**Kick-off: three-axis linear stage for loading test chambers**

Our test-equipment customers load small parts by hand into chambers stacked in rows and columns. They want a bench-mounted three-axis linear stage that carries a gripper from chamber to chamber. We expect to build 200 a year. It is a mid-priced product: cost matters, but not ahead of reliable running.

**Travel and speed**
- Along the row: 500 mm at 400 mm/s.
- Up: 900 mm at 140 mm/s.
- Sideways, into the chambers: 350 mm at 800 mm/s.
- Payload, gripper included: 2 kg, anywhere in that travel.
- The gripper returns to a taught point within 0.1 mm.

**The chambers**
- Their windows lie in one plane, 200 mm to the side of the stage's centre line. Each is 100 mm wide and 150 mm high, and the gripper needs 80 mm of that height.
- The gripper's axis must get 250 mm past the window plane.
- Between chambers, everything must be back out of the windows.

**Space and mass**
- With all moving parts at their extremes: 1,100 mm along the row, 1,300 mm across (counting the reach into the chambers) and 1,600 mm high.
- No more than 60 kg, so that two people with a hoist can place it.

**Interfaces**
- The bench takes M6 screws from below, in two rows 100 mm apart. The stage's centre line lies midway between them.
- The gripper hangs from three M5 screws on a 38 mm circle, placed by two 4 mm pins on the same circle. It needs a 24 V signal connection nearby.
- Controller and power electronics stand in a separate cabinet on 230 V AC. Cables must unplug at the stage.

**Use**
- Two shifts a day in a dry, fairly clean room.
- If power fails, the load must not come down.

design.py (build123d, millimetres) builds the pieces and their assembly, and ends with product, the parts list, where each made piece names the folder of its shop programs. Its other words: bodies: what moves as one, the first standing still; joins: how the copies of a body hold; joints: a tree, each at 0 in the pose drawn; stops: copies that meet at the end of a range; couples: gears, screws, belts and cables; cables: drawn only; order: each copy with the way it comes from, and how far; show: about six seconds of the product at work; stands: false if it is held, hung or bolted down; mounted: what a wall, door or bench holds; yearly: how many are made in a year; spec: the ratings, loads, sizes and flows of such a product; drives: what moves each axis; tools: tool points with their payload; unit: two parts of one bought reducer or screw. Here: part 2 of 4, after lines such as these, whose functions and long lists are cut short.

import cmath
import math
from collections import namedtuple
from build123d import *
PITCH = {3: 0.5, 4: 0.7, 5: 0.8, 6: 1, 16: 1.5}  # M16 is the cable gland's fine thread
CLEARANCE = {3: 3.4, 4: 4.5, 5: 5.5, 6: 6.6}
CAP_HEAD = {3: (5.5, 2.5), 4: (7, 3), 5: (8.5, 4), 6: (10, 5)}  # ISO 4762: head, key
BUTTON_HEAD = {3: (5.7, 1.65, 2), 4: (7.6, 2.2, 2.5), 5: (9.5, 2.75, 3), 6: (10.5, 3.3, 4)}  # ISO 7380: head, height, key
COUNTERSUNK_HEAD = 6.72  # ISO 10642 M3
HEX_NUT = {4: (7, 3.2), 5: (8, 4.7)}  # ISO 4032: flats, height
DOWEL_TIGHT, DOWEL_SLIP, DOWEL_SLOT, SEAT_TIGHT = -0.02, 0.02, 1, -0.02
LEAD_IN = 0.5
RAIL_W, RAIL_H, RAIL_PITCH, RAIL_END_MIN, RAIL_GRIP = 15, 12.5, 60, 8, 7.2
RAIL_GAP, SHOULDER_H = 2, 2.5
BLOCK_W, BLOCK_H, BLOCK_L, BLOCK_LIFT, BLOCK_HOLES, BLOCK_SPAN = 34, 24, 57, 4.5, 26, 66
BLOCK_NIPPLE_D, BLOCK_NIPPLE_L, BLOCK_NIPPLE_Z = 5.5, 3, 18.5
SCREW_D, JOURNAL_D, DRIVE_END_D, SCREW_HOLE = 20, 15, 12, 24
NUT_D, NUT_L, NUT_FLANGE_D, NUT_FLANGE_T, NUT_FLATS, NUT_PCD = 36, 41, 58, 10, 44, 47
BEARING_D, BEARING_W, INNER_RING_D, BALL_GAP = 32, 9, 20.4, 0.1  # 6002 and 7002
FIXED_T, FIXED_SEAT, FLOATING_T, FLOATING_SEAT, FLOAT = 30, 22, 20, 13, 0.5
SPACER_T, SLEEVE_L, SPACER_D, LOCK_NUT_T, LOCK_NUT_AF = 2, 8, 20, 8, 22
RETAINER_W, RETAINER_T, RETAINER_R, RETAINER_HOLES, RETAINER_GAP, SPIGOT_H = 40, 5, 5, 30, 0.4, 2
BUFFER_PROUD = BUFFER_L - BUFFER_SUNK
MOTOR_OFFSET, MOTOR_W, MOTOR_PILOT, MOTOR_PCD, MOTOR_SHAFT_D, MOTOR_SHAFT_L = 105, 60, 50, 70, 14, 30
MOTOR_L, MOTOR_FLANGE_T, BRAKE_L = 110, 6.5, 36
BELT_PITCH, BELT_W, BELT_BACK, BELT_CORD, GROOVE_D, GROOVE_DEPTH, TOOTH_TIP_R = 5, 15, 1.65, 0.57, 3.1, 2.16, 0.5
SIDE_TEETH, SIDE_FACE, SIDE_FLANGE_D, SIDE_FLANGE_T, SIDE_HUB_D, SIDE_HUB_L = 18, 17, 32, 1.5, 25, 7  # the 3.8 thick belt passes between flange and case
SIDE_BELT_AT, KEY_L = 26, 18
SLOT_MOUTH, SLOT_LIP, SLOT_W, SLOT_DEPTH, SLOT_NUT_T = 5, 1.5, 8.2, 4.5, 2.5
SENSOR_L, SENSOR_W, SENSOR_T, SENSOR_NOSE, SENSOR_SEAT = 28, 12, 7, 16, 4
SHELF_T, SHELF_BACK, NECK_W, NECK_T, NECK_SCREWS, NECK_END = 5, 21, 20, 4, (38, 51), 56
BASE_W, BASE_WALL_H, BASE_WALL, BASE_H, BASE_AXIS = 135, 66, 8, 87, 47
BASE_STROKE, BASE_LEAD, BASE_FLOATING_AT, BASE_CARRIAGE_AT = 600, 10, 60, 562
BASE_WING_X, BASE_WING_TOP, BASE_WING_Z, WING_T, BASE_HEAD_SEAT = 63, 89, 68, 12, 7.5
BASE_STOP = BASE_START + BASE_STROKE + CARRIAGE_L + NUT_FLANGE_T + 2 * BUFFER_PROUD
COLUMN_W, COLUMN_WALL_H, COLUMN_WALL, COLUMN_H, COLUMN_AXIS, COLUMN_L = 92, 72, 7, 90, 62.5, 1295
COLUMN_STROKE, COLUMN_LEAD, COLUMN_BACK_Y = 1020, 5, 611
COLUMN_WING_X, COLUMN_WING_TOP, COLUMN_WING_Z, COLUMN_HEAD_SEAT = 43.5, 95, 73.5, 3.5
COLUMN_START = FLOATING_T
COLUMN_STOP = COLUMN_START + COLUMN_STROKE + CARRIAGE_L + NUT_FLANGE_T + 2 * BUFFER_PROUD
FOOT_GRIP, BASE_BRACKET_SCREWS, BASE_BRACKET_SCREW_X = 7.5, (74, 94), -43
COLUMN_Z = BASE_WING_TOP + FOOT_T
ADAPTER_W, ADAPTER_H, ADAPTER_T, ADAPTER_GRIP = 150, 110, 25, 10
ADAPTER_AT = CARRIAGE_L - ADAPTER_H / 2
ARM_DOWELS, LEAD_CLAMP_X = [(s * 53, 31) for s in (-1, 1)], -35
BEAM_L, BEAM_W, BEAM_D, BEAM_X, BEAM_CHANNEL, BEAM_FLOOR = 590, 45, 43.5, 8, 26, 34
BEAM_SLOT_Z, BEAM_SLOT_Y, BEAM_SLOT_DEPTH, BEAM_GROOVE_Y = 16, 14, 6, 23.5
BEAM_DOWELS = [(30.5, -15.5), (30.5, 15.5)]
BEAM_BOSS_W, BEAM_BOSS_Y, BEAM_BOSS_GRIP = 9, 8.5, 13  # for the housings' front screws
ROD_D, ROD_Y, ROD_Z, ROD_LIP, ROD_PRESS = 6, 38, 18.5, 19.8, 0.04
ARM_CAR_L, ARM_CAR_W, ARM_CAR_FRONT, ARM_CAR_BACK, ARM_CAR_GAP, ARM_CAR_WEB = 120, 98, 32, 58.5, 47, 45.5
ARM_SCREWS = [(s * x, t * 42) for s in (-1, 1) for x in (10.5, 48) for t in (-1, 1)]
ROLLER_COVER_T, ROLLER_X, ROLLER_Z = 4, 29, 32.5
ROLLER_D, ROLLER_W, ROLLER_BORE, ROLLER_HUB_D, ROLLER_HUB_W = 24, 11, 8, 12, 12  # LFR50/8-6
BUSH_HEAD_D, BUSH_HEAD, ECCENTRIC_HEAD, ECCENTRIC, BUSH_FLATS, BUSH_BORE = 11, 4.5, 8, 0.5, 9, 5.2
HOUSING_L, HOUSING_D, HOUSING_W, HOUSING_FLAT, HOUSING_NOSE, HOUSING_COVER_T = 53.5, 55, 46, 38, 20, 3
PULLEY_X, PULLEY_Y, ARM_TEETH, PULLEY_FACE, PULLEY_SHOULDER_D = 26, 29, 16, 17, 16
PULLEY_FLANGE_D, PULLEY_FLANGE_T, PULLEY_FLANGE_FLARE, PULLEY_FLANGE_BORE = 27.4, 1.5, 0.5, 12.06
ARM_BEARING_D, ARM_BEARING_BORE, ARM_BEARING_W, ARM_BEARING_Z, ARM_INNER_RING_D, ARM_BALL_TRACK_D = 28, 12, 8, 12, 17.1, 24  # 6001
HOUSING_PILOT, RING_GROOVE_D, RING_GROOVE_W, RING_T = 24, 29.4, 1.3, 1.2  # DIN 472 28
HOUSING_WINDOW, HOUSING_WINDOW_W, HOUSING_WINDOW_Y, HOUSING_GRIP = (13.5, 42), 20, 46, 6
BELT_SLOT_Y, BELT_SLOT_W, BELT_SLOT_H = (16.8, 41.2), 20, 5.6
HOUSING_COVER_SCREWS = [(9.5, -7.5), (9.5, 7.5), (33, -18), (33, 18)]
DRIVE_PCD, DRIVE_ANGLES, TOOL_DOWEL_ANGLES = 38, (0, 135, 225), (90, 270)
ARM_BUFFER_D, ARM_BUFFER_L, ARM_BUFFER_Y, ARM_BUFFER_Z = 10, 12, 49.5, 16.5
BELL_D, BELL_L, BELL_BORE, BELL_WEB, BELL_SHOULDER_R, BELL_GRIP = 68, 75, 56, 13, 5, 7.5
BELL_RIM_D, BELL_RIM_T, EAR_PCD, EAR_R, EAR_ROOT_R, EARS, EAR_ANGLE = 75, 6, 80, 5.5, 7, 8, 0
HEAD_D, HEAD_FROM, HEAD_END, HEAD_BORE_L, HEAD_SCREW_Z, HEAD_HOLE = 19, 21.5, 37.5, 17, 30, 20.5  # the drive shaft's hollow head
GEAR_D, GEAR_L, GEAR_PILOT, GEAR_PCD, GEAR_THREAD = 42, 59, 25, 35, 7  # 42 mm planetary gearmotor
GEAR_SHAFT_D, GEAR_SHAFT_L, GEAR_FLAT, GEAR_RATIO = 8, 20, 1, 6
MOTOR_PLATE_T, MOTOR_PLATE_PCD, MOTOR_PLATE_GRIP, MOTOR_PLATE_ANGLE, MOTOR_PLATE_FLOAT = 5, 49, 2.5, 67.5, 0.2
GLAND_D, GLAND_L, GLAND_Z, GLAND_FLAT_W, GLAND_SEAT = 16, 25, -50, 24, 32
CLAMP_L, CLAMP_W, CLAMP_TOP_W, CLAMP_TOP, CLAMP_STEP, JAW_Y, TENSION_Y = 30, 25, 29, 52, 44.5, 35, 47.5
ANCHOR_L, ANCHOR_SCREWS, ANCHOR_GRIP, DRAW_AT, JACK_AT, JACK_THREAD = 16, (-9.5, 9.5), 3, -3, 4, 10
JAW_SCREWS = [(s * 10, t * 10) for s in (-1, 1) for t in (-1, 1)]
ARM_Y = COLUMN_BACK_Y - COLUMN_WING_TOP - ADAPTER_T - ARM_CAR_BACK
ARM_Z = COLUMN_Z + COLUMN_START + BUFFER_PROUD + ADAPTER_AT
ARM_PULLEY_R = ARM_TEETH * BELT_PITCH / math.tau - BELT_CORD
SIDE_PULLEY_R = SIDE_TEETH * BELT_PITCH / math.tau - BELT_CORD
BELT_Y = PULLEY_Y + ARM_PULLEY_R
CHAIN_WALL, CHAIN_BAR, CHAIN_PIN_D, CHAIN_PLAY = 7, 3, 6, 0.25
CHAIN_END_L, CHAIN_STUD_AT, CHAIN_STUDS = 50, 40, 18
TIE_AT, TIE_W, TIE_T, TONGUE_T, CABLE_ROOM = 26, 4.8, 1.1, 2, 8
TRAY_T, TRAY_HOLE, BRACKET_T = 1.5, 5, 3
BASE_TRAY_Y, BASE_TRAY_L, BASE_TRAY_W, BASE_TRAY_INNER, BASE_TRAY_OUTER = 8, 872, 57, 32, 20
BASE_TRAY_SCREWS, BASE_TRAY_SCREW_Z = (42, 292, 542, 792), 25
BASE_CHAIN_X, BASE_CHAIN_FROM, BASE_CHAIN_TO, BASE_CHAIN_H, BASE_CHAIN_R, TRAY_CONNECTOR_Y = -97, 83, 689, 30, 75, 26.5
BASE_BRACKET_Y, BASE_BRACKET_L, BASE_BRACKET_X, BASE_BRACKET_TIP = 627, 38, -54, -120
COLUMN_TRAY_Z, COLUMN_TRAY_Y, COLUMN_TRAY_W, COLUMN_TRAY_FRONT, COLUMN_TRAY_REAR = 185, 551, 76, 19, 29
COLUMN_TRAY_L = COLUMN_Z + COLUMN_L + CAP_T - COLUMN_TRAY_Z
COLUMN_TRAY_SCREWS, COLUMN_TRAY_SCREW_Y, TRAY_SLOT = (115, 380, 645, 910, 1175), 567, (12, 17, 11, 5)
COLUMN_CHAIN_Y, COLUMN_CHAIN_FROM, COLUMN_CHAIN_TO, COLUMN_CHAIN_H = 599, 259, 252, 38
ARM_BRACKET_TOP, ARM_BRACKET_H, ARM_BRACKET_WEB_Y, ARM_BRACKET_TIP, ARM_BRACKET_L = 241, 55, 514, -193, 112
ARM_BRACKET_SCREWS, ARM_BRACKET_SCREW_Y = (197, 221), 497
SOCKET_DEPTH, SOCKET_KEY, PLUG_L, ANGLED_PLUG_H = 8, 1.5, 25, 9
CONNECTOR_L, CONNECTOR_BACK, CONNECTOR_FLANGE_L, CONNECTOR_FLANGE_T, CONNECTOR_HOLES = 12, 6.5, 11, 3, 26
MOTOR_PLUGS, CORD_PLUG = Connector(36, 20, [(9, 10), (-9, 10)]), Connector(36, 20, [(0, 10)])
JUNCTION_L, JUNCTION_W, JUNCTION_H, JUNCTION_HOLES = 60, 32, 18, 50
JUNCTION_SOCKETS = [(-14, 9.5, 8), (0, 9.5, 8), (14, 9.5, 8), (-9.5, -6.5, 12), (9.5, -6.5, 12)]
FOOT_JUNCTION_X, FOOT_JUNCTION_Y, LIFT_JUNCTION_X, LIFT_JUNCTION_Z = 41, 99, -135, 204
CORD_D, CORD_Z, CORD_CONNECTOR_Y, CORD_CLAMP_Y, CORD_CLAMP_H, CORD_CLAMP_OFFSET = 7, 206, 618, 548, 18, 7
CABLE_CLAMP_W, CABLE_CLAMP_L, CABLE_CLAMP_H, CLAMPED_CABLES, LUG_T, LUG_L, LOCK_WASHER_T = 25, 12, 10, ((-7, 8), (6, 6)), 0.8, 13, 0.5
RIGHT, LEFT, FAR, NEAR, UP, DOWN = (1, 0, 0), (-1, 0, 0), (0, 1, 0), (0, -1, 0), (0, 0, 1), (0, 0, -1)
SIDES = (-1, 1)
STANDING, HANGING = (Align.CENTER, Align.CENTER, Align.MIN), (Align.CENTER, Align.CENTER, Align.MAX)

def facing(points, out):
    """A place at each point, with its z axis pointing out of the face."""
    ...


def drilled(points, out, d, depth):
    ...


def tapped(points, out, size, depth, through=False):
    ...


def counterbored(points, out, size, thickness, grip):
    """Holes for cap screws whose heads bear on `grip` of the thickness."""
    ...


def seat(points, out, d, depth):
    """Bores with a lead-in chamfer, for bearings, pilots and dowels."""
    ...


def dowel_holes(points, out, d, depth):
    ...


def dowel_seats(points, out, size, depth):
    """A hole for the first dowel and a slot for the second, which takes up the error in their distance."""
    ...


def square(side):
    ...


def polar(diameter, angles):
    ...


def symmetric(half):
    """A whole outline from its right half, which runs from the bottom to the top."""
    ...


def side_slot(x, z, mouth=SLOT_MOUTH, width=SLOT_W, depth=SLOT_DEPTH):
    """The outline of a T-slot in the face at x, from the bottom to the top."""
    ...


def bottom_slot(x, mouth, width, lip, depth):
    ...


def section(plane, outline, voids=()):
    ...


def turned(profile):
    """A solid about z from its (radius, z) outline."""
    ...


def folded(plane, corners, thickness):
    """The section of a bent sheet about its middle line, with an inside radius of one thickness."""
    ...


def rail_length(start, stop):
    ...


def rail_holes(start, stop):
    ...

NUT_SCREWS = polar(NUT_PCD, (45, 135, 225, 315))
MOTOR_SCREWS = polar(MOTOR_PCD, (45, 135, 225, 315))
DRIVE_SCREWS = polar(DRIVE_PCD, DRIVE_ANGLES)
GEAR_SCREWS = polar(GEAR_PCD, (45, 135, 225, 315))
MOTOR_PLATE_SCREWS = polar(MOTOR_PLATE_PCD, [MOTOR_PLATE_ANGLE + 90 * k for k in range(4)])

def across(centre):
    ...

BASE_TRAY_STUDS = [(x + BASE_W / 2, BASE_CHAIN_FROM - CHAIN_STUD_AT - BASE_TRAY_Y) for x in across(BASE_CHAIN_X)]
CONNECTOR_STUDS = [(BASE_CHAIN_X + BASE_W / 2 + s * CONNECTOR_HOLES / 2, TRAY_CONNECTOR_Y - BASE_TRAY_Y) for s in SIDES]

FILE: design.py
BASE_TRAY_LINE = [(-TRAY_T / 2, BASE_TRAY_INNER), (-TRAY_T / 2, TRAY_T / 2), (TRAY_T / 2 - BASE_TRAY_W, TRAY_T / 2), (TRAY_T / 2 - BASE_TRAY_W, BASE_TRAY_OUTER)]
STUD_D = 4


def make_base_tray():
    with BuildPart() as p:
        extrude(folded(Plane.XZ, BASE_TRAY_LINE, TRAY_T), amount=BASE_TRAY_L, dir=FAR)
        drilled([(0, y, BASE_TRAY_SCREW_Z) for y in BASE_TRAY_SCREWS], RIGHT, TRAY_HOLE, TRAY_T)
        drilled([(x, y, 0) for x, y in BASE_TRAY_STUDS + CONNECTOR_STUDS], DOWN, STUD_D, TRAY_T)
    return p.part


COLUMN_TRAY_STUDS = [(y - COLUMN_TRAY_Y, COLUMN_CHAIN_FROM - CHAIN_STUD_AT - COLUMN_TRAY_Z) for y in across(COLUMN_CHAIN_Y)]
COLUMN_TRAY_LINE = [(-COLUMN_TRAY_FRONT, TRAY_T / 2), (-TRAY_T / 2, TRAY_T / 2), (-TRAY_T / 2, COLUMN_TRAY_W - TRAY_T / 2), (-COLUMN_TRAY_REAR, COLUMN_TRAY_W - TRAY_T / 2)]


def make_column_tray():
    out, down, length, width = TRAY_SLOT
    with BuildPart() as p:
        extrude(folded(Plane.XY, COLUMN_TRAY_LINE, TRAY_T), amount=COLUMN_TRAY_L, dir=UP)
        drilled([(0, COLUMN_TRAY_SCREW_Y - COLUMN_TRAY_Y, z) for z in COLUMN_TRAY_SCREWS], RIGHT, TRAY_HOLE, TRAY_T)
        drilled([(0, y, z) for y, z in COLUMN_TRAY_STUDS], RIGHT, STUD_D, TRAY_T)
        with BuildSketch(Plane.XZ.offset(-COLUMN_TRAY_W)):
            with Locations((-out, COLUMN_TRAY_L - down)):
                SlotOverall(length, width)
        extrude(amount=TRAY_T, mode=Mode.SUBTRACT)
    return p.part


BASE_CHAIN_DECK = TRAY_T + 2 * BASE_CHAIN_R
BASE_BRACKET_LINE = [(BASE_BRACKET_SCREW_X + 9, BRACKET_T / 2), (BASE_BRACKET_X - BRACKET_T / 2, BRACKET_T / 2),
                     (BASE_BRACKET_X - BRACKET_T / 2, BASE_CHAIN_DECK - COLUMN_Z - BRACKET_T / 2), (BASE_BRACKET_TIP, BASE_CHAIN_DECK - COLUMN_Z - BRACKET_T / 2)]
BASE_BRACKET_STUDS = [(x, BASE_CHAIN_TO - CHAIN_STUD_AT - BASE_BRACKET_Y) for x in across(BASE_CHAIN_X)]


def make_base_chain_bracket():
    """Stands on the foot plate and carries the base chain's moving end"""
    with BuildPart() as p:
        extrude(folded(Plane.XZ, BASE_BRACKET_LINE, BRACKET_T), amount=BASE_BRACKET_L, dir=FAR)
        drilled([(BASE_BRACKET_SCREW_X, BASE_CARRIAGE_AT + y - BASE_BRACKET_Y, 0) for y in BASE_BRACKET_SCREWS], DOWN, CLEARANCE[5], BRACKET_T)
        drilled([(x, y, BASE_CHAIN_DECK - COLUMN_Z) for x, y in BASE_BRACKET_STUDS], UP, STUD_D, BRACKET_T)
    return p.part


ARM_BRACKET_Z = ARM_BRACKET_TOP - ARM_BRACKET_H
ARM_BRACKET_REACH = ARM_BRACKET_TIP + ADAPTER_W / 2
ARM_BRACKET_LINE = [(-BRACKET_T / 2, -23), (-BRACKET_T / 2, -BRACKET_T / 2), (ARM_BRACKET_REACH + BRACKET_T / 2, -BRACKET_T / 2), (ARM_BRACKET_REACH + BRACKET_T / 2, ARM_BRACKET_L)]
ARM_BRACKET_STUDS = [(y - ARM_BRACKET_WEB_Y, COLUMN_CHAIN_TO - CHAIN_STUD_AT - ARM_BRACKET_Z) for y in across(COLUMN_CHAIN_Y)]
CORD_STUDS = [(CORD_CONNECTOR_Y - ARM_BRACKET_WEB_Y, CORD_Z - ARM_BRACKET_Z + s * CONNECTOR_HOLES / 2) for s in SIDES]
CORD_CLAMP_STUD = (CORD_CLAMP_Y - ARM_BRACKET_WEB_Y, CORD_Z - CORD_CLAMP_OFFSET - ARM_BRACKET_Z)
JUNCTION_STUDS = [(LIFT_JUNCTION_X + ADAPTER_W / 2 + s * JUNCTION_HOLES / 2, LIFT_JUNCTION_Z - ARM_BRACKET_Z) for s in SIDES]


def make_column_chain_bracket():
    """Carries the chain's moving end outside; inside, the lift's junction box and the connector and clamp of the arm's cord"""
    with BuildPart() as p:
        extrude(folded(Plane.XY, ARM_BRACKET_LINE, BRACKET_T), amount=ARM_BRACKET_H, dir=UP)
        drilled([(0, ARM_BRACKET_SCREW_Y - ARM_BRACKET_WEB_Y, z - ARM_BRACKET_Z) for z in ARM_BRACKET_SCREWS], RIGHT, CLEARANCE[5], BRACKET_T)
        drilled([(ARM_BRACKET_REACH, y, z) for y, z in [*ARM_BRACKET_STUDS, *CORD_STUDS, CORD_CLAMP_STUD]], LEFT, STUD_D, BRACKET_T)
        drilled([(x, 0, z) for x, z in JUNCTION_STUDS], FAR, STUD_D, BRACKET_T)
    return p.part


# ---------------------------------------------------------------- arm
def beam_section():
    """Outline and hollow of the beam as (y, z), without the grooves for the rods. The slots take M5 square nuts."""
    side, channel = BEAM_W / 2, BEAM_CHANNEL / 2
    half = [*bottom_slot(BEAM_SLOT_Z, SLOT_MOUTH, SLOT_W, SLOT_LIP, BEAM_SLOT_DEPTH), (side - 1, 0), (side, 1),
            *side_slot(side, BEAM_SLOT_Y, depth=BEAM_SLOT_DEPTH), *side_slot(side, BEAM_GROOVE_Y, 3, 5, 4),
            (side, 27.5), (ROD_LIP, 30.5), (ROD_LIP, BEAM_D - 1.5), (ROD_LIP - 1.5, BEAM_D), (channel + 1.5, BEAM_D), (channel, BEAM_D - 1.5), (channel, BEAM_FLOOR)]
    boss, crown = BEAM_BOSS_W / 2, BEAM_BOSS_Y + BEAM_BOSS_W / 2
    hollow = [(boss - 2, crown), (boss, crown - 2), (boss, 2.5), (9.5, 2.5), (9.5, 8.5),
              (14, 8.5), (14, 20.5), (16, 22), (16, 25.5), (11, 26.5), (11, 31.5), (5.5, 31.5), (5.5, 25.5), (3, 23.5)]
    return [(y, z) for z, y in symmetric(half)], [(y, z) for z, y in symmetric(hollow)]


def beam_sketch():
    """The rods' grooves are extruded a little wider and rolled shut; beam and extrusion are drawn as rolled"""
    outline, hollow = beam_section()
    with BuildSketch(Plane.YZ) as s:
        Polygon(*outline, align=None)
        Polygon(*hollow, align=None, mode=Mode.SUBTRACT)
        with Locations(*[(ROD_Y, t * ROD_Z) for t in SIDES]):
            Circle((ROD_D - ROD_PRESS) / 2, mode=Mode.SUBTRACT)
    return s.sketch


def make_beam():
    with BuildPart() as p:
        extrude(beam_sketch(), amount=BEAM_L / 2, both=True)
        for s in SIDES:
            tapped([(s * BEAM_L / 2, PULLEY_Y, 0)], (s, 0, 0), 6, 16)
            tapped([(s * BEAM_L / 2, BEAM_BOSS_Y, 0)], (s, 0, 0), 5, 13.5)
            dowel_holes([(s * BEAM_L / 2, y, z) for y, z in BEAM_DOWELS], (s, 0, 0), 4 + DOWEL_TIGHT, 7)
    return p.part


ROLLERS = [(s * ROLLER_X, t * ROLLER_Z) for t in SIDES for s in SIDES]
ROLLER_SCREWS = [(x + (ECCENTRIC if z > 0 else 0), z) for x, z in ROLLERS]
ROLLER_FLOOR = ARM_CAR_FRONT + ROLLER_HUB_W


def make_arm_carriage():
    half = [(CLAMP_TOP_W / 2 + 0.1, CLAMP_TOP), (CLAMP_TOP_W / 2 + 0.1, ARM_CAR_WEB), (ARM_CAR_GAP / 2, ARM_CAR_WEB), (ARM_CAR_GAP / 2, ARM_CAR_FRONT),
            (ARM_CAR_W / 2, ARM_CAR_FRONT), (ARM_CAR_W / 2, ARM_CAR_BACK)]
    with BuildPart() as p:
        extrude(section(Plane.YZ, [(y, z) for z, y in symmetric(half)]), amount=ARM_CAR_L / 2, both=True)
        fillet([e for e in p.edges().filter_by(Axis.Y) if abs(e.center().Z) > ARM_CAR_W / 2 - 0.1], 3)
        drilled([(x, ARM_CAR_FRONT, z) for x, z in ROLLERS], NEAR, ROLLER_D + 2, ROLLER_HUB_W)
        tapped([(x, ROLLER_FLOOR, z) for x, z in ROLLER_SCREWS], NEAR, 5, ARM_CAR_BACK - ROLLER_FLOOR, through=True)
        drilled([(x, ARM_CAR_FRONT, z) for x, z in ARM_SCREWS], NEAR, CLEARANCE[5], ARM_CAR_BACK - ARM_CAR_FRONT)
        for d, floor in ((CLEARANCE[4], CLAMP_TOP), (8, CLAMP_TOP + ANCHOR_GRIP)):  # for the belt's anchor
            drilled([(0, ARM_CAR_BACK, z) for z in ANCHOR_SCREWS], FAR, d, ARM_CAR_BACK - floor)
        dowel_seats([(x, ARM_CAR_BACK, z) for x, z in ARM_DOWELS], FAR, 5, 8)
        tapped([(0, y, -ARM_CAR_W / 2) for y in NECK_SCREWS], DOWN, 4, 9.5)
    return p.part


def make_roller_cover():
    """The upper one; its face lies at z = 0 and y is measured from the beam's middle."""
    with BuildPart() as p:
        with BuildSketch() as s:
            with Locations((0, (ARM_CAR_W + ARM_CAR_GAP) / 4)):
                Rectangle(ARM_CAR_L, (ARM_CAR_W - ARM_CAR_GAP) / 2)
            fillet(s.vertices().group_by(Axis.Y)[-1], 3)
        extrude(amount=ROLLER_COVER_T)
        drilled([(x, y, ROLLER_COVER_T) for x, y in ARM_SCREWS if y > 0], UP, CLEARANCE[5], ROLLER_COVER_T)
        drilled([(x, y, ROLLER_COVER_T) for x, y in ROLLERS if y > 0], UP, BUSH_HEAD_D + 1.5, ROLLER_COVER_T)
    return p.part


BUSH_D, BUSH_L = ROLLER_BORE - 0.02, ROLLER_HUB_W - 0.2


def bush_profile(head):
    return [(0, -BUSH_L), (BUSH_D / 2 - 0.3, -BUSH_L), (BUSH_D / 2, 0.3 - BUSH_L), (BUSH_D / 2, 0), (BUSH_HEAD_D / 2, 0), (BUSH_HEAD_D / 2, head), (0, head)]


def make_roller_bush():
    with BuildPart() as p:
        turned(bush_profile(BUSH_HEAD))
        drilled([(0, 0, BUSH_HEAD)], UP, BUSH_BORE, BUSH_HEAD + BUSH_L)
    return p.part


def make_eccentric_bush():
    """Turned by its flats until the roller has no play, then held by its screw."""
    with BuildPart() as p:
        turned(bush_profile(ECCENTRIC_HEAD))
        with Locations(*[(0, s * BUSH_FLATS, ECCENTRIC_HEAD) for s in SIDES]):
            Box(2 * BUSH_HEAD_D, BUSH_FLATS, ECCENTRIC_HEAD - BUSH_HEAD, align=HANGING, mode=Mode.SUBTRACT)
        drilled([(ECCENTRIC, 0, ECCENTRIC_HEAD)], UP, BUSH_BORE, ECCENTRIC_HEAD + BUSH_L)
    return p.part


RING_Z = -ARM_BEARING_Z - ARM_BEARING_W


def make_pulley_housing():
    """The beam ends at x = 0. The pulley with its bearings slides in from below, against a shoulder; the drive end uses it upside down."""
    half = HOUSING_W / 2
    outline = [(0, HOUSING_COVER_T), (HOUSING_FLAT + 2, HOUSING_COVER_T), (HOUSING_L, PULLEY_Y - HOUSING_NOSE / 2),
               (HOUSING_L, PULLEY_Y + HOUSING_NOSE / 2), (HOUSING_FLAT + 2, HOUSING_D), (0, HOUSING_D)]
    with BuildPart() as p:
        with BuildSketch() as s:
            Polygon(*outline, align=None)
            fillet(s.vertices().group_by(Axis.X)[-1], 12)
            fillet(s.vertices().group_by(Axis.Y)[-1].sort_by(Axis.X)[-1], 8)
        extrude(amount=half, both=True)
        drilled([(PULLEY_X, PULLEY_Y, half)], UP, HOUSING_PILOT, HOUSING_W)
        seat([(PULLEY_X, PULLEY_Y, -half)], DOWN, ARM_BEARING_D, half - RING_Z)  # H7
        drilled([(PULLEY_X, PULLEY_Y, RING_Z)], UP, RING_GROOVE_D, RING_GROOVE_W)
        with BuildSketch(Plane.XZ):  # the belt is threaded through this window
            with Locations((sum(HOUSING_WINDOW) / 2, 0)):
                RectangleRounded(HOUSING_WINDOW[1] - HOUSING_WINDOW[0], HOUSING_WINDOW_W, 4.2)
        extrude(amount=HOUSING_WINDOW_Y, dir=FAR, mode=Mode.SUBTRACT)
        with BuildSketch(Plane.YZ):
            with Locations(*[(y, 0) for y in BELT_SLOT_Y]):
                SlotOverall(BELT_SLOT_W, BELT_SLOT_H, rotation=90)
        extrude(amount=HOUSING_WINDOW[0] + 4.5, mode=Mode.SUBTRACT)
        counterbored([(HOUSING_L, PULLEY_Y, 0)], RIGHT, 6, HOUSING_L, HOUSING_GRIP)
        counterbored([(HOUSING_L, BEAM_BOSS_Y, 0)], RIGHT, 5, HOUSING_L, BEAM_BOSS_GRIP)  # a key reaches this one past the pulley
        dowel_seats([(0, y, z) for y, z in BEAM_DOWELS], LEFT, 4, 6)
        tapped([(0, ARM_BUFFER_Y, t * ARM_BUFFER_Z) for t in SIDES], LEFT, 4, 7.5)
        tapped([(x, HOUSING_COVER_T, z) for x, z in HOUSING_COVER_SCREWS], NEAR, 4, 6.2)
        for t in SIDES:  # the drive flange and the tool bolt to these
            tapped([(PULLEY_X + x, PULLEY_Y + y, t * half) for x, y in DRIVE_SCREWS], (0, 0, t), 5, 9.7)
        dowel_holes([(PULLEY_X + x, PULLEY_Y + y, -half) for x, y in polar(DRIVE_PCD, TOOL_DOWEL_ANGLES)], DOWN, 4 + DOWEL_SLIP, 5)  # they place the tool
    return p.part


def make_housing_cover():
    with BuildPart() as p:
        with BuildSketch():
            RectangleRounded(HOUSING_FLAT + 2, HOUSING_W, 1, align=(Align.MIN, Align.CENTER))
        extrude(amount=HOUSING_COVER_T)
        drilled([(x, y, HOUSING_COVER_T) for x, y in HOUSING_COVER_SCREWS], UP, CLEARANCE[4], HOUSING_COVER_T)
    return p.part


def pulley_teeth(radius, teeth):
    """An HTD 5M outline: round-bottomed grooves, whose rounded tips let the belt's teeth in and out."""
    with BuildSketch() as s:
        Circle(radius)
        with PolarLocations(radius - GROOVE_DEPTH + GROOVE_D / 2, teeth):
            Circle(GROOVE_D / 2, mode=Mode.SUBTRACT)
        fillet(s.vertices(), TOOTH_TIP_R)
    return s.sketch


PULLEY_END = ARM_BEARING_Z + ARM_BEARING_W
PULLEY_JOURNAL_D = ARM_BEARING_BORE + 0.01  # m5; only the inner rings are tight, and the bearings' C3 clearance takes that up


def make_arm_pulley():
    """Is pressed on its shaft, between two flanges"""
    with BuildPart() as p:
        extrude(pulley_teeth(ARM_PULLEY_R, ARM_TEETH), amount=PULLEY_FACE / 2, both=True)
        drilled([(0, 0, PULLEY_FACE / 2)], UP, ARM_BEARING_BORE + SEAT_TIGHT, PULLEY_FACE)
    return p.part


PULLEY_FLANGE_L = ARM_BEARING_Z - PULLEY_FACE / 2


def make_pulley_flange():
    """Guides the belt's edge with a flared rim. Its hub is clamped between the pulley and a bearing's inner ring"""
    bore, hub, rim = PULLEY_FLANGE_BORE / 2, PULLEY_SHOULDER_D / 2, PULLEY_FLANGE_D / 2
    with BuildPart() as p:
        turned([(bore, 0), (rim - 3 * PULLEY_FLANGE_FLARE, 0), (rim, PULLEY_FLANGE_FLARE), (rim, PULLEY_FLANGE_T), (hub, PULLEY_FLANGE_T),
                (hub, PULLEY_FLANGE_L), (bore, PULLEY_FLANGE_L)])
    return p.part


def journal_end(side):
    r = PULLEY_JOURNAL_D / 2
    return [(0, side * PULLEY_END), (r - LEAD_IN, side * PULLEY_END), (r, side * (PULLEY_END - LEAD_IN))]


HEAD_PROFILE = [(PULLEY_JOURNAL_D / 2, -PULLEY_END), (PULLEY_SHOULDER_D / 2, -PULLEY_END), (HEAD_D / 2, -HEAD_FROM), (HEAD_D / 2, -HEAD_END), (0, -HEAD_END)]
HEAD_BORE = GEAR_SHAFT_D + 0.02
HEAD_SCREWS = {FAR: GEAR_SHAFT_D / 2 - GEAR_FLAT, RIGHT: GEAR_SHAFT_D / 2}  # by their direction: where their tips bear


def make_drive_shaft():
    """The gearmotor's shaft goes into its head, where one set screw bears on the flat and one beside it"""
    with BuildPart() as p:
        turned(journal_end(1) + HEAD_PROFILE)
        dowel_holes([(0, 0, -HEAD_END)], DOWN, HEAD_BORE, HEAD_BORE_L)
        for out in HEAD_SCREWS:
            tapped([Vector(out) * HEAD_D / 2 + (0, 0, -HEAD_SCREW_Z)], out, 4, HEAD_D / 2 - 3, through=True)
    return p.part


def make_idler_shaft():
    with BuildPart() as p:
        turned(journal_end(1) + journal_end(-1)[::-1])
    return p.part


BELL_SPIGOT_D, BELL_WINDOW_D, BELL_WINDOW_Z = HOUSING_PILOT - 0.06, 4.5, HOUSING_W / 2 - HEAD_SCREW_Z


def ear_sketch(plane):
    with BuildSketch(plane) as s:
        Circle(BELL_RIM_D / 2)
        with PolarLocations(EAR_PCD / 2, EARS, EAR_ANGLE):
            Circle(EAR_R)
        fillet([v for v in s.vertices() if abs(math.hypot(v.X, v.Y) - BELL_RIM_D / 2) < 0.01], EAR_ROOT_R)
    return s.sketch


def make_motor_flange():
    """Hangs from z = 0. The gearmotor sits inside on its plate, against the web"""
    with BuildPart() as p:
        Cylinder(BELL_D / 2, BELL_L, align=HANGING)
        fillet(p.edges().group_by(Axis.Z)[-1], BELL_SHOULDER_R)
        Cylinder(BELL_SPIGOT_D / 2, SPIGOT_H, align=STANDING)
        extrude(ear_sketch(Plane.XY.offset(-BELL_L)), amount=BELL_RIM_T, dir=UP)
        drilled([(0, 0, -BELL_L)], DOWN, BELL_BORE, BELL_L - BELL_WEB)
        drilled([(0, 0, SPIGOT_H)], UP, HEAD_HOLE, BELL_L)
        counterbored([(-x, y, -BELL_WEB) for x, y in DRIVE_SCREWS], DOWN, 5, BELL_WEB, BELL_GRIP)
        tapped([(x, y, -BELL_WEB) for x, y in MOTOR_PLATE_SCREWS], DOWN, 3, 8)
        tapped([(x, y, -BELL_L) for x, y in polar(EAR_PCD, [EAR_ANGLE + 360 * k / EARS for k in range(EARS)])], DOWN, 4, BELL_RIM_T, through=True)
        for out in HEAD_SCREWS:  # for the set screws' key
            drilled([Vector(out) * BELL_D / 2 + (0, 0, BELL_WINDOW_Z)], out, BELL_WINDOW_D, BELL_D / 2)
        with Locations((0, GLAND_SEAT, GLAND_Z)):  # seat of the cord's gland
            Box(BELL_D, BELL_D, GLAND_FLAT_W, align=(Align.CENTER, Align.MIN, Align.CENTER), mode=Mode.SUBTRACT)
        tapped([(0, GLAND_SEAT, GLAND_Z)], FAR, GLAND_D, GLAND_SEAT / 2, through=True)
    return p.part


def make_motor_plate():
    """Is screwed to the gearmotor's face. It floats in the bell, so that the drive shaft centres it before its screws are tightened"""
    with BuildPart() as p:
        Cylinder(BELL_BORE / 2 - MOTOR_PLATE_FLOAT, MOTOR_PLATE_T, align=HANGING)
        drilled([(0, 0, 0)], UP, GEAR_PILOT + 0.05, MOTOR_PLATE_T)
        for d, depth in ((CLEARANCE[4], MOTOR_PLATE_T), (8, MOTOR_PLATE_T - MOTOR_PLATE_GRIP)):
            drilled([(x, y, 0) for x, y in GEAR_SCREWS], UP, d, depth)
        drilled([(x, y, 0) for x, y in MOTOR_PLATE_SCREWS], UP, CLEARANCE[3], MOTOR_PLATE_T)
    return p.part


CLAMP_H, JAW_T = CLAMP_TOP - BELT_Y - BELT_BACK, BELT_Y - JAW_Y
TENSION_Z = TENSION_Y - BELT_Y - BELT_BACK
JAW_GROOVES = [BELT_PITCH * (k - 2.5) for k in range(6)]
JAW_SCREW_SEAT = 3.5


def clamp_section(low):
    """Slides in the carriage's channel; z = 0 is the belt's back."""
    shoulder = CLAMP_STEP - BELT_Y - BELT_BACK
    return section(Plane.YZ, symmetric([(CLAMP_W / 2, low), (CLAMP_W / 2, shoulder), (CLAMP_TOP_W / 2, shoulder), (CLAMP_TOP_W / 2, CLAMP_H)]))


def make_belt_anchor():
    """Stays in the carriage. Both belt clamps are drawn toward it from the carriage's open ends"""
    with BuildPart() as p:
        extrude(clamp_section(BEAM_D - BELT_Y - BELT_BACK), amount=ANCHOR_L / 2, both=True)
        tapped([(0, y, CLAMP_H) for y in ANCHOR_SCREWS], UP, 4, CLAMP_H, through=True)
        tapped([(ANCHOR_L / 2, DRAW_AT, TENSION_Z)], RIGHT, 4, ANCHOR_L, through=True)
    return p.part


def belt_block(jacked):
    """Clamps one end of the belt. The tension block has a jack screw beside its draw screw, which locks the setting"""
    with BuildPart() as p:
        extrude(clamp_section(0), amount=CLAMP_L / 2, both=True)
        counterbored([(x, y, CLAMP_H) for x, y in JAW_SCREWS], UP, 3, CLAMP_H, CLAMP_H - JAW_SCREW_SEAT)
        drilled([(-CLAMP_L / 2, DRAW_AT, TENSION_Z)], LEFT, CLEARANCE[4], CLAMP_L)
        if jacked:
            tapped([(-CLAMP_L / 2, JACK_AT, TENSION_Z)], LEFT, 3, JACK_THREAD, through=True)
            drilled([(CLAMP_L / 2, JACK_AT, TENSION_Z)], RIGHT, CLEARANCE[3], CLAMP_L - JACK_THREAD)
    return p.part


def make_belt_block():
    return belt_block(False)


def make_tension_block():
    return belt_block(True)


def make_belt_jaw():
    """Its grooves take the belt's teeth"""
    with BuildPart() as p:
        Box(CLAMP_L + 2, CLAMP_W, JAW_T, align=HANGING)
        with BuildSketch():
            with Locations(*[(x, 0) for x in JAW_GROOVES]):
                SlotOverall(BELT_W + 2.5, GROOVE_D, rotation=90)
        extrude(amount=-GROOVE_DEPTH, mode=Mode.SUBTRACT)
        tapped([(x, y, 0) for x, y in JAW_SCREWS], UP, 3, JAW_T, through=True)
    return p.part


# ---------------------------------------------------------------- bought parts
def hex_socket(key, top, depth):
    with BuildSketch(Plane.XY.offset(top)) as s:
        RegularPolygon(key / 2, 6, major_radius=False)
    return Solid.extrude(s.sketch.face(), (0, 0, -depth))


def shank(d, length):
    return [(0, -length), (0.38 * d, -length), (d / 2, 0.12 * d - length), (d / 2, 0)]


def make_cap_screw(d, length):
    head, key = CAP_HEAD[d]
    with BuildPart() as p:
        turned(shank(d, length) + [(head / 2, 0), (head / 2, 0.9 * d), (0.45 * head, d), (0, d)])
        add(hex_socket(key, d, 0.55 * d), mode=Mode.SUBTRACT)
    return p.part


def make_button_screw(d, length):
    head, height, key = BUTTON_HEAD[d]
    with BuildPart() as p:
        with BuildSketch(Plane.XZ):
            with BuildLine():
                Polyline((0.65 * key, height), (0, height), *shank(d, length), (head / 2, 0), (head / 2, 0.15 * height))
                RadiusArc((head / 2, 0.15 * height), (0.65 * key, height), -0.6 * head)
            make_face()
        revolve(axis=Axis.Z)
        add(hex_socket(key, height, 0.6 * height), mode=Mode.SUBTRACT)
    return p.part


def make_countersunk_screw():
    with BuildPart() as p:
        turned(shank(3, 8)[:-1] + [(1.5, 1.5 - COUNTERSUNK_HEAD / 2), (COUNTERSUNK_HEAD / 2, 0), (0, 0)])
        add(hex_socket(2, 0, 1.1), mode=Mode.SUBTRACT)
    return p.part


def make_set_screw():
    with BuildPart() as p:
        turned(shank(4, 5) + [(0, 0)])
        add(hex_socket(2, 0, 2), mode=Mode.SUBTRACT)
    return p.part


def make_stud(length):
    with BuildPart() as p:
        turned([(0, 0), (2, 0), (2, length - 0.5), (1.5, length), (0, length)])
    return p.part


def make_nut(d):
    flats, height = HEX_NUT[d]
    with BuildPart() as p:
        with BuildSketch():
            RegularPolygon(flats / 2, 6, major_radius=False)
            Circle(d / 2, mode=Mode.SUBTRACT)
        extrude(amount=height)
    return p.part


def make_dowel(d, length):
    with BuildPart() as p:
        Cylinder(d / 2, length, align=STANDING)
        chamfer(p.edges().filter_by(GeomType.CIRCLE), d / 10)
    return p.part


def make_pull_dowel():
    """A puller screws into its outer end."""
    with BuildPart() as p:
        add(make_dowel(6, 20))
        drilled([(0, 0, 20)], UP, 4 - PITCH[4], 8)
    return p.part


def make_ring(bore, d, width):
    with BuildPart() as p:
        Cylinder(d / 2, width, align=STANDING)
        drilled([(0, 0, width)], UP, bore, width)
    return p.part


def make_pulley_bearing(outer):
    """A ring of a 6001."""
    gap = BALL_GAP * outer
    with BuildPart() as p:
        add(make_ring(ARM_BEARING_BORE, ARM_BEARING_D, ARM_BEARING_W))
        with BuildSketch(Plane.XZ):
            with Locations((0, ARM_BEARING_W / 2)):
                Rectangle((ARM_INNER_RING_D + gap) / 2, ARM_BEARING_W, align=(Align.MIN, Align.CENTER))
                Rectangle((ARM_BALL_TRACK_D + gap) / 2, (ARM_BEARING_W + gap) / 2, align=(Align.MIN, Align.CENTER))
        revolve(axis=Axis.Z, mode=Mode.SUBTRACT if outer else Mode.INTERSECT)
    return p.part


def make_circlip(bore, d, thickness):
    with BuildPart() as p:
        with BuildSketch():
            Circle(d / 2)
            Circle(bore / 2, mode=Mode.SUBTRACT)
            Rectangle(d, d / 6, align=(Align.MIN, Align.CENTER), mode=Mode.SUBTRACT)
        extrude(amount=thickness)
    return p.part


def rail_outline(play=0.0):
    w = RAIL_W / 2 + play
    return symmetric([(w, -play), (w, 5.5 + play), (w - 2, 7 + play), (w - 2, 8.5 - play), (w, 10 - play), (w, RAIL_H + play)])

def make_rail(start, stop):
    with BuildPart() as p:
        extrude(section(Plane.XZ, rail_outline()), amount=rail_length(start, stop), dir=FAR)
        counterbored([(0, y - start - RAIL_GAP, RAIL_H) for y in rail_holes(start, stop)], UP, 4, RAIL_H, RAIL_GRIP)
    return p.part


def make_guide_block():
    """Its grease nipple faces +y."""
    with BuildPart() as p:
        with Locations((0, 0, BLOCK_LIFT)):
            Box(BLOCK_W, 40, BLOCK_H - BLOCK_LIFT, align=STANDING)
            Box(BLOCK_W - 1, BLOCK_L, BLOCK_H - BLOCK_LIFT - 1, align=STANDING)  # end caps with wipers
        with Locations(*facing([(0, BLOCK_L / 2, BLOCK_NIPPLE_Z)], FAR)):
            Cylinder(BLOCK_NIPPLE_D / 2, BLOCK_NIPPLE_L, align=STANDING)
        drilled([(0, BLOCK_L / 2 + BLOCK_NIPPLE_L, BLOCK_NIPPLE_Z)], FAR, 2, BLOCK_NIPPLE_L)
        extrude(section(Plane.XZ, rail_outline(0.02)), amount=BLOCK_L, both=True, mode=Mode.SUBTRACT)
        drilled([(x, y, BLOCK_H) for x, y in square(BLOCK_HOLES)], UP, 4, 6)
    return p.part


FLOATING_AT = FLOATING_T - FLOATING_SEAT  # from a floating block's inner face to its bearing
LOCK_NUT_AT = FIXED_T - SPIGOT_H + SLEEVE_L
SCREW_END = SIDE_BELT_AT + SIDE_FACE / 2 + SIDE_FLANGE_T + SIDE_HUB_L
MOTOR_KEY_AT, SCREW_KEY_AT = MOTOR_SHAFT_L - 2 - KEY_L / 2, SCREW_END - 1 - KEY_L / 2
KEYS = {DRIVE_END_D: (4, 2.5), MOTOR_SHAFT_D: (5, 3)}  # DIN 6885: width, depth in the shaft


def keyseat(d, z):
    width, depth = KEYS[d]
    with BuildSketch(Plane.YZ.offset(depth - d / 2)) as s:
        with Locations((0, z)):
            SlotOverall(KEY_L, width, rotation=90)
    return Solid.extrude(s.sketch.face(), (-width, 0, 0))


def make_key(d):
    with BuildPart() as p:
        add(keyseat(d, 0))
    return p.part


def make_ball_screw(span):
    """z = 0 is the fixed block's outer face. The ball track is left plain"""
    r, j, e = SCREW_D / 2, JOURNAL_D / 2, DRIVE_END_D / 2
    low, high, thread = -FIXED_T - span - FLOATING_AT, -FIXED_SEAT, LOCK_NUT_AT + LOCK_NUT_T + 1 - FIXED_T
    clip = low - BEARING_W - FLOAT  # the journal floats either way
    with BuildPart() as p:
        turned([(0, clip - 3), (j - LEAD_IN, clip - 3), (j, clip - 3 + LEAD_IN), (j, clip - 1.1), (7.15, clip - 1.1), (7.15, clip), (j, clip), (j, low + FLOAT), (r, low + FLOAT),
                (r, high), (j, high), (j, thread - LEAD_IN), (j - LEAD_IN, thread), (e, thread), (e, SCREW_END - LEAD_IN), (e - LEAD_IN, SCREW_END), (0, SCREW_END)])
        add(keyseat(DRIVE_END_D, SCREW_KEY_AT), mode=Mode.SUBTRACT)
    return p.part


NIPPLE_AT = (NUT_PCD / 2, 0, NUT_FLANGE_T)


def make_ball_nut():
    """Four of the flange's six holes are drawn, and its grease hole is turned to face along the screw"""
    with BuildPart() as p:
        with BuildSketch():
            Circle(NUT_FLANGE_D / 2)
            Rectangle(NUT_FLANGE_D, NUT_FLATS, mode=Mode.INTERSECT)
        extrude(amount=NUT_FLANGE_T)
        Cylinder(NUT_D / 2, NUT_L, align=HANGING)
        drilled([(0, 0, NUT_FLANGE_T)], UP, SCREW_D + 0.1, NUT_L + NUT_FLANGE_T)
        drilled([(x, y, NUT_FLANGE_T) for x, y in NUT_SCREWS], UP, CLEARANCE[6], NUT_FLANGE_T)
        drilled([NIPPLE_AT], UP, 6, 7.5)
    return p.part


def make_grease_nipple():
    with BuildPart() as p:
        with BuildSketch():
            RegularPolygon(3.5, 6, major_radius=False)
        extrude(amount=3)
        Cylinder(3, 6, align=HANGING)
        drilled([(0, 0, 3)], UP, 2, 9)
    return p.part


def make_lock_nut():
    with BuildPart() as p:
        with BuildSketch():
            Circle(12.5)
            Rectangle(LOCK_NUT_AF, LOCK_NUT_AF, mode=Mode.INTERSECT)
            Circle(JOURNAL_D / 2, mode=Mode.SUBTRACT)
        extrude(amount=LOCK_NUT_T)
    return p.part


SET_SCREW_Z = SIDE_FACE / 2 + SIDE_FLANGE_T + SIDE_HUB_L / 2


def make_side_pulley(bore, hub):
    """z = 0 is the belt's middle; `hub` is the side, 1 or -1, on which the hub lies."""
    width, depth = KEYS[bore]
    with BuildPart() as p:
        extrude(pulley_teeth(SIDE_PULLEY_R, SIDE_TEETH), amount=SIDE_FACE / 2, both=True)
        with Locations(*[(0, 0, s * (SIDE_FACE + SIDE_FLANGE_T) / 2) for s in SIDES]):
            Cylinder(SIDE_FLANGE_D / 2, SIDE_FLANGE_T)
        with Locations((0, 0, hub * SET_SCREW_Z)):
            Cylinder(SIDE_HUB_D / 2, SIDE_HUB_L)
        Cylinder(bore / 2 + 0.01, 50, mode=Mode.SUBTRACT)
        Box(bore / 2 - depth + width + 0.2, width + 0.02, 50, align=(Align.MAX, Align.CENTER, Align.CENTER), mode=Mode.SUBTRACT)
        drilled([(-SIDE_HUB_D / 2, 0, hub * SET_SCREW_Z)], LEFT, 4, SIDE_HUB_D / 2)
    return p.part


def make_belt(span, radius):
    """Round two pulleys on the x axis. Only the belt's back is drawn"""
    with BuildPart() as p:
        with BuildSketch():
            SlotCenterToCenter(span, 2 * (radius + BELT_BACK))
            SlotCenterToCenter(span, 2 * radius, mode=Mode.SUBTRACT)
        extrude(amount=BELT_W / 2, both=True)
    return p.part


PLUG_Z = (-24, 16)  # from a servo's face to its power plug, and from its back to its encoder plug


def make_servo(length):
    """Case with stator, encoder and plugs; z = 0 is its flange face."""
    with BuildPart() as p:
        with BuildSketch():
            RectangleRounded(MOTOR_W, MOTOR_W, 4)
        extrude(amount=-MOTOR_FLANGE_T)
        with BuildSketch(Plane.XY.offset(-MOTOR_FLANGE_T)) as s:
            Rectangle(MOTOR_W, MOTOR_W)
            chamfer(s.vertices(), 11)
            with Locations(*MOTOR_SCREWS):
                Circle(6.5, mode=Mode.SUBTRACT)
        extrude(amount=MOTOR_FLANGE_T + 24 - length)
        with Locations((0, 0, -length)):
            Cylinder(MOTOR_W / 2 - 2, 24, align=STANDING)  # encoder cap
        Cylinder(MOTOR_PILOT / 2, 3, align=STANDING)
        with Locations((MOTOR_W / 2 + 2, 0, PLUG_Z[0]), (MOTOR_W / 2 + 2, 0, PLUG_Z[1] - length)):
            Box(18, 16, 14)
        drilled([(x, y, 0) for x, y in MOTOR_SCREWS], UP, CLEARANCE[5], MOTOR_FLANGE_T)
        drilled([(0, 0, 3)], UP, MOTOR_SHAFT_D + 0.1, 80)
        drilled([(0, 0, -12)], UP, 30.4, 50)
    return p.part


def make_servo_rotor():
    r = MOTOR_SHAFT_D / 2
    with BuildPart() as p:
        turned([(0, -76), (r, -76), (r, -61.9), (15, -61.9), (15, -12.1), (r, -12.1), (r, MOTOR_SHAFT_L - LEAD_IN), (r - LEAD_IN, MOTOR_SHAFT_L), (0, MOTOR_SHAFT_L)])
        add(keyseat(MOTOR_SHAFT_D, MOTOR_KEY_AT), mode=Mode.SUBTRACT)
    return p.part


def keyed_sockets(points, out, d):
    drilled(points, out, d, SOCKET_DEPTH)
    with Locations(*[at * Pos(0, d / 2, 0) for at in facing(points, out)]):
        Box(SOCKET_KEY, SOCKET_KEY, SOCKET_DEPTH, align=HANGING)


GEAR_SOCKET_Z = GLAND_Z + BELL_WEB + MOTOR_PLATE_T


def make_gearmotor():
    """Case of a flat brushless motor with its encoder and one planetary stage; z = 0 is its face. Its socket faces the gland."""
    with BuildPart() as p:
        Cylinder(GEAR_D / 2, GEAR_L, align=HANGING)
        Cylinder(GEAR_PILOT / 2, 2, align=STANDING)
        drilled([(x, y, 0) for x, y in GEAR_SCREWS], UP, 4, GEAR_THREAD)
        drilled([(0, 0, 2)], UP, GEAR_SHAFT_D + 0.1, 14)
        drilled([(0, 0, -12)], UP, 22.4, 10)
        keyed_sockets([(0, GEAR_D / 2 - 1, GEAR_SOCKET_Z)], FAR, 12)
        drilled([(0, GEAR_D / 2, GEAR_SOCKET_Z)], FAR, 12, 1)
    return p.part


def make_gearmotor_output():
    r = GEAR_SHAFT_D / 2
    with BuildPart() as p:
        turned([(0, -21.9), (11, -21.9), (11, -12.1), (r, -12.1), (r, GEAR_SHAFT_L - LEAD_IN), (r - LEAD_IN, GEAR_SHAFT_L), (0, GEAR_SHAFT_L)])
        with Locations((0, r - GEAR_FLAT, 4)):
            Box(GEAR_SHAFT_D, r, GEAR_SHAFT_L, align=(Align.CENTER, Align.MIN, Align.MIN), mode=Mode.SUBTRACT)
    return p.part


def make_roller():
    with BuildPart() as p:
        Cylinder(ROLLER_D / 2, ROLLER_W)
        Torus(ROLLER_Z - ROD_Z, ROD_D / 2 + 0.01, mode=Mode.SUBTRACT)
        Cylinder(ROLLER_HUB_D / 2 + 0.02, ROLLER_W, mode=Mode.SUBTRACT)
        Cylinder(ROLLER_HUB_D / 2 + 1.52, 4.04, mode=Mode.SUBTRACT)
    return p.part


def make_roller_hub():
    """The roller's inner ring and the 0.5 shim on each side of it are drawn as one"""
    with BuildPart() as p:
        Cylinder(ROLLER_HUB_D / 2, ROLLER_HUB_W)
        Cylinder(ROLLER_HUB_D / 2 + 1.5, 4)
        Cylinder(ROLLER_BORE / 2, ROLLER_HUB_W, mode=Mode.SUBTRACT)
    return p.part


def make_arm_buffer():
    with BuildPart() as p:
        Cylinder(ARM_BUFFER_D / 2, ARM_BUFFER_L, align=STANDING)
        fillet(p.edges().group_by(Axis.Z)[-1], 2)
        Cylinder(2, 6, align=HANGING)
    return p.part


def make_sensor():
    """Lies on z = 0 with its screw at the origin and its nose toward +y; it senses through its top."""
    with BuildPart() as p:
        with Locations((0, SENSOR_NOSE + 4 - SENSOR_L / 2)):
            Box(SENSOR_W, SENSOR_L, SENSOR_T, align=STANDING)
        counterbored([(0, 0, SENSOR_T)], UP, 3, SENSOR_T, SENSOR_SEAT)
    return p.part


SLOT_NUT_NECK = SLOT_LIP - 0.3


def make_slot_nut():
    with BuildPart() as p:
        Box(SLOT_W - 0.4, 12, SLOT_NUT_T, align=HANGING)
        Box(SLOT_MOUTH - 0.4, 12, SLOT_NUT_NECK, align=STANDING)
        drilled([(0, 0, SLOT_NUT_NECK)], UP, 3, SLOT_NUT_NECK + SLOT_NUT_T)
    return p.part


def make_cable_clamp():
    """Presses the column motor's two cables, or the arm's three sensor leads in one groove, onto z = 0; they run along y."""
    with BuildPart() as p:
        with BuildSketch(Plane.XZ):
            Rectangle(CABLE_CLAMP_W, CABLE_CLAMP_H, align=(Align.CENTER, Align.MIN))
            for x, d in CLAMPED_CABLES:
                with Locations((x, 0)):
                    SlotOverall(2 * d, d, rotation=90, mode=Mode.SUBTRACT)
        extrude(amount=CABLE_CLAMP_L / 2, both=True)
        drilled([(0, 0, CABLE_CLAMP_H)], UP, CLEARANCE[4], CABLE_CLAMP_H)
    return p.part


def make_earth_lug():
    """Its barrel points to +y. The anodising is masked under it."""
    with BuildPart() as p:
        Cylinder(4, LUG_T, align=STANDING)
        with Locations((0, LUG_L, 0)):
            Box(4, LUG_L, LUG_T, align=(Align.CENTER, Align.MAX, Align.MIN))
            Box(4, 7, 4, align=(Align.CENTER, Align.MAX, Align.MIN))
        drilled([(0, 0, LUG_T)], UP, 4.3, LUG_T)
    return p.part


def make_cord_clamp():
    """A slit block, which its nut squeezes onto the cord."""
    (_, height), = CORD_PLUG.sockets
    with BuildPart() as p:
        Box(CABLE_CLAMP_W, CABLE_CLAMP_L, CORD_CLAMP_H, align=STANDING)
        drilled([(-CORD_CLAMP_OFFSET, CABLE_CLAMP_L / 2, height)], FAR, CORD_D, CABLE_CLAMP_L)
        with Locations((-CORD_CLAMP_OFFSET, 0, height)):
            Box(CABLE_CLAMP_W, CABLE_CLAMP_L, 1, align=(Align.MIN, Align.CENTER, Align.CENTER), mode=Mode.SUBTRACT)
        drilled([(0, 0, CORD_CLAMP_H)], UP, CLEARANCE[4], CORD_CLAMP_H)
    return p.part


def make_gland():
    with BuildPart() as p:
        turned([(0, -8), (GLAND_D / 2, -8), (GLAND_D / 2, 0), (7.6, 0), (7.6, 5.5), (10.6, 5.5), (10.6, 19), (7.6, GLAND_L), (0, GLAND_L)])
        with BuildSketch():
            RegularPolygon(9.5, 6, major_radius=False)
        extrude(amount=3.5)
        drilled([(0, 0, GLAND_L)], UP, CORD_D + 1, GLAND_L + 8)
    return p.part


def make_connector(kind):
    """Its M12 sockets face -y, each keyed for its own plug; their cables are moulded into its back, over the flange."""
    with BuildPart() as p:
        with Locations((0, -CONNECTOR_BACK, 0)):
            Box(kind.width, CONNECTOR_L, kind.height, align=(Align.CENTER, Align.MAX, Align.MIN))
            Box(kind.width, CONNECTOR_FLANGE_L, CONNECTOR_FLANGE_T, align=(Align.CENTER, Align.MIN, Align.MIN))
        keyed_sockets([(x, -CONNECTOR_BACK - CONNECTOR_L, z) for x, z in kind.sockets], NEAR, 12)
        drilled([(s * CONNECTOR_HOLES / 2, 0, 0) for s in SIDES], DOWN, CLEARANCE[4], CONNECTOR_FLANGE_T)
    return p.part


def make_junction_box():
    """Three M8 sockets for sensors, and two M12: the line from the cabinet, and the line on to the next box or to the tool."""
    with BuildPart() as p:
        Box(JUNCTION_L, JUNCTION_W, JUNCTION_H, align=STANDING)
        fillet(p.edges().filter_by(Axis.Z), 2)
        for x, y, d in JUNCTION_SOCKETS:
            keyed_sockets([(x, y, JUNCTION_H)], UP, d)
        drilled([(s * JUNCTION_HOLES / 2, 0, 0) for s in SIDES], DOWN, CLEARANCE[4], JUNCTION_H)
    return p.part


CHEEK_T = (CHAIN_WALL - CHAIN_PLAY) / 2


def chain_pivot(chain, x, pins):
    """The two pins of a link, or their holes, which are loose."""
    with Locations(*[(x, 0, s * (chain.width - CHAIN_WALL) / 2) for s in SIDES]):
        Cylinder(CHAIN_PIN_D / 2 + CHAIN_PLAY * (not pins), CHAIN_WALL, mode=Mode.ADD if pins else Mode.SUBTRACT)


def make_chain_link(chain):
    """Runs from its pins along +x, z across the chain. The stops between its cheeks are left out"""
    height, side = chain.height - 2 * CHAIN_PLAY, chain.width / 2
    with BuildSketch() as cheek:
        SlotCenterPoint((chain.pitch / 2, 0), (0, 0), height)
        Circle(height / 2 + 3 * CHAIN_PLAY, mode=Mode.SUBTRACT)
        Rectangle(0.45 * height, height, mode=Mode.SUBTRACT)
    with BuildPart() as p:
        for s in SIDES:
            extrude(Pos(0, 0, s * side) * cheek.sketch, amount=CHEEK_T, dir=(0, 0, -s))
            extrude(Location((chain.pitch, 0, s * (side - CHAIN_WALL)), 180) * cheek.sketch, amount=CHEEK_T, dir=(0, 0, s))
            with Locations((chain.pitch / 2, s * (height - CHAIN_BAR) / 2)):
                Box(CHAIN_BAR, CHAIN_BAR, chain.width)
                Box(chain.pitch - 7.5 - 1.5 * s, CHAIN_BAR, chain.width - 2 * CHAIN_WALL - 2 * CHAIN_PLAY)
        chain_pivot(chain, 0, True)
        chain_pivot(chain, chain.pitch, False)
    return p.part


def make_chain_end(chain, moving):
    """The fixed end has outer cheeks with holes, the moving end inner cheeks with pins. The cables are tied to a raised tongue."""
    height, side = chain.height - 2 * CHAIN_PLAY, chain.width / 2 - moving * (CHAIN_WALL - CHEEK_T)
    with BuildPart() as p:
        for s in SIDES:
            with BuildSketch(Plane.XY.offset(s * side)):
                Circle(height / 2)
                Rectangle(CHAIN_END_L, height, align=(Align.MAX, Align.CENTER))
            extrude(amount=-s * CHEEK_T)
        with Locations((-CHAIN_STUD_AT, (CHAIN_BAR - chain.height) / 2)):
            Box(2 * (CHAIN_END_L - CHAIN_STUD_AT), CHAIN_BAR, 2 * side)
        with Locations((CHAIN_END_L - 2 * CHAIN_STUD_AT - CHAIN_BAR, -CABLE_ROOM / 2)):
            Box(CHAIN_BAR, (chain.height - CABLE_ROOM) / 2, chain.bundle, align=(Align.MIN, Align.MAX, Align.CENTER))
            Box(CHAIN_BAR + 2 * TIE_W - 1.5, TONGUE_T, chain.bundle, align=(Align.MIN, Align.MAX, Align.CENTER))
        chain_pivot(chain, 0, moving)
        drilled([(-CHAIN_STUD_AT, -chain.height / 2, z) for z in across(0)], NEAR, CLEARANCE[4], CHAIN_BAR)
    return p.part


def make_cable_tie(chain):
    """Round a chain end's tongue and the cables on it. Its head is left out"""
    with BuildPart() as p:
        with BuildSketch(Plane.YZ):
            with Locations((-TONGUE_T / 2, 0)):
                RectangleRounded(CABLE_ROOM + TONGUE_T + 2 * TIE_T, chain.bundle + 2 * TIE_T, TIE_T)
                Rectangle(CABLE_ROOM + TONGUE_T, chain.bundle, mode=Mode.SUBTRACT)
        extrude(amount=TIE_W / 2, both=True)
    return p.part


def chain_links(chain, travel=0):
    """Pin and heading of each link. The chain runs along +x, turns left, and bows back to its moving end, which has gone `travel`."""
    resting = [chain.start + cmath.rect(k * chain.pitch, math.radians(chain.lean)) for k in range(chain.resting + 1)]
    first, end, free = resting[-1], chain.end + travel, chain.links - chain.resting
    reach = (free * chain.pitch - math.pi * chain.radius + (end - first).real) / 2

    def path(t):
        if t < 2:
            return first + t * reach if t < 1 else first + reach + chain.radius * (1j + cmath.rect(1, math.pi * (t - 1.5)))
        top = first + reach + 2j * chain.radius
        return top + complex((t - 2) * (end - top).real, (t - 2) ** 2 * (end - top).imag)

    for _ in range(4):  # the bend settles where the last pin meets the moving end
        t, pins = 0, list(resting)
        for _ in range(free):
            for stride in (2 ** -k for k in range(24)):
                t += stride * (abs(path(t + stride) - pins[-1]) < chain.pitch)
            pins.append(path(t))
        reach -= (pins[-1] - end).real / 2
    return [(a, (math.degrees(cmath.phase(b - a)) + 90) % 360 - 90) for a, b in zip(pins, pins[1:])]


# ---------------------------------------------------------------- where each copy goes, on which body and in which step
places, bodies, joins, order, chain_hinges = {}, {"frame": []}, [], [], []
BASE = Location()
FOOT = Pos(0, BASE_CARRIAGE_AT, BASE_WING_TOP)
COLUMN = Location((0, COLUMN_BACK_Y, COLUMN_Z), (90, 0, 0))
ADAPTER = COLUMN * Pos(0, COLUMN_START + BUFFER_PROUD + ADAPTER_AT, COLUMN_WING_TOP)
ARM_CARRIAGE = Pos(0, ARM_Y, ARM_Z)
BEAM = Pos(BEAM_X, ARM_Y, ARM_Z)
BASE_DRIVE = Plane((0, BASE_STOP + FIXED_T, BASE_AXIS), x_dir=RIGHT, z_dir=FAR).location
COLUMN_DRIVE = COLUMN * Plane((0, COLUMN_STOP + FIXED_T, COLUMN_AXIS), x_dir=DOWN, z_dir=FAR).location
DRIVE_HOUSING, IDLER_HOUSING = BEAM * Location((-BEAM_L / 2, 0, 0), (0, 180, 0)), BEAM * Pos(BEAM_L / 2)
PULLEY_SPAN = BEAM_L + 2 * PULLEY_X
DRIVE_PULLEY, IDLER_PULLEY = (BEAM * Pos(s * PULLEY_SPAN / 2, PULLEY_Y) for s in SIDES)
BELL = DRIVE_PULLEY * Pos(0, 0, -HOUSING_W / 2)
MOTOR_PLATE = BELL * Pos(0, 0, -BELL_WEB)
GEARMOTOR = MOTOR_PLATE * Pos(0, 0, -MOTOR_PLATE_T)
CHAIN_PLANES = {"Base": Plane((BASE_CHAIN_X, 0, 0), x_dir=FAR, z_dir=RIGHT).location, "Column": Plane((0, COLUMN_CHAIN_Y, 0), x_dir=UP, z_dir=NEAR).location}


def point(frame, *xyz):
    return [round(v, 3) for v in (frame * Pos(*xyz)).position]


def way(frame, direction):
    return [round(b - a) for a, b in zip(point(frame, 0, 0, 0), point(frame, *direction))]
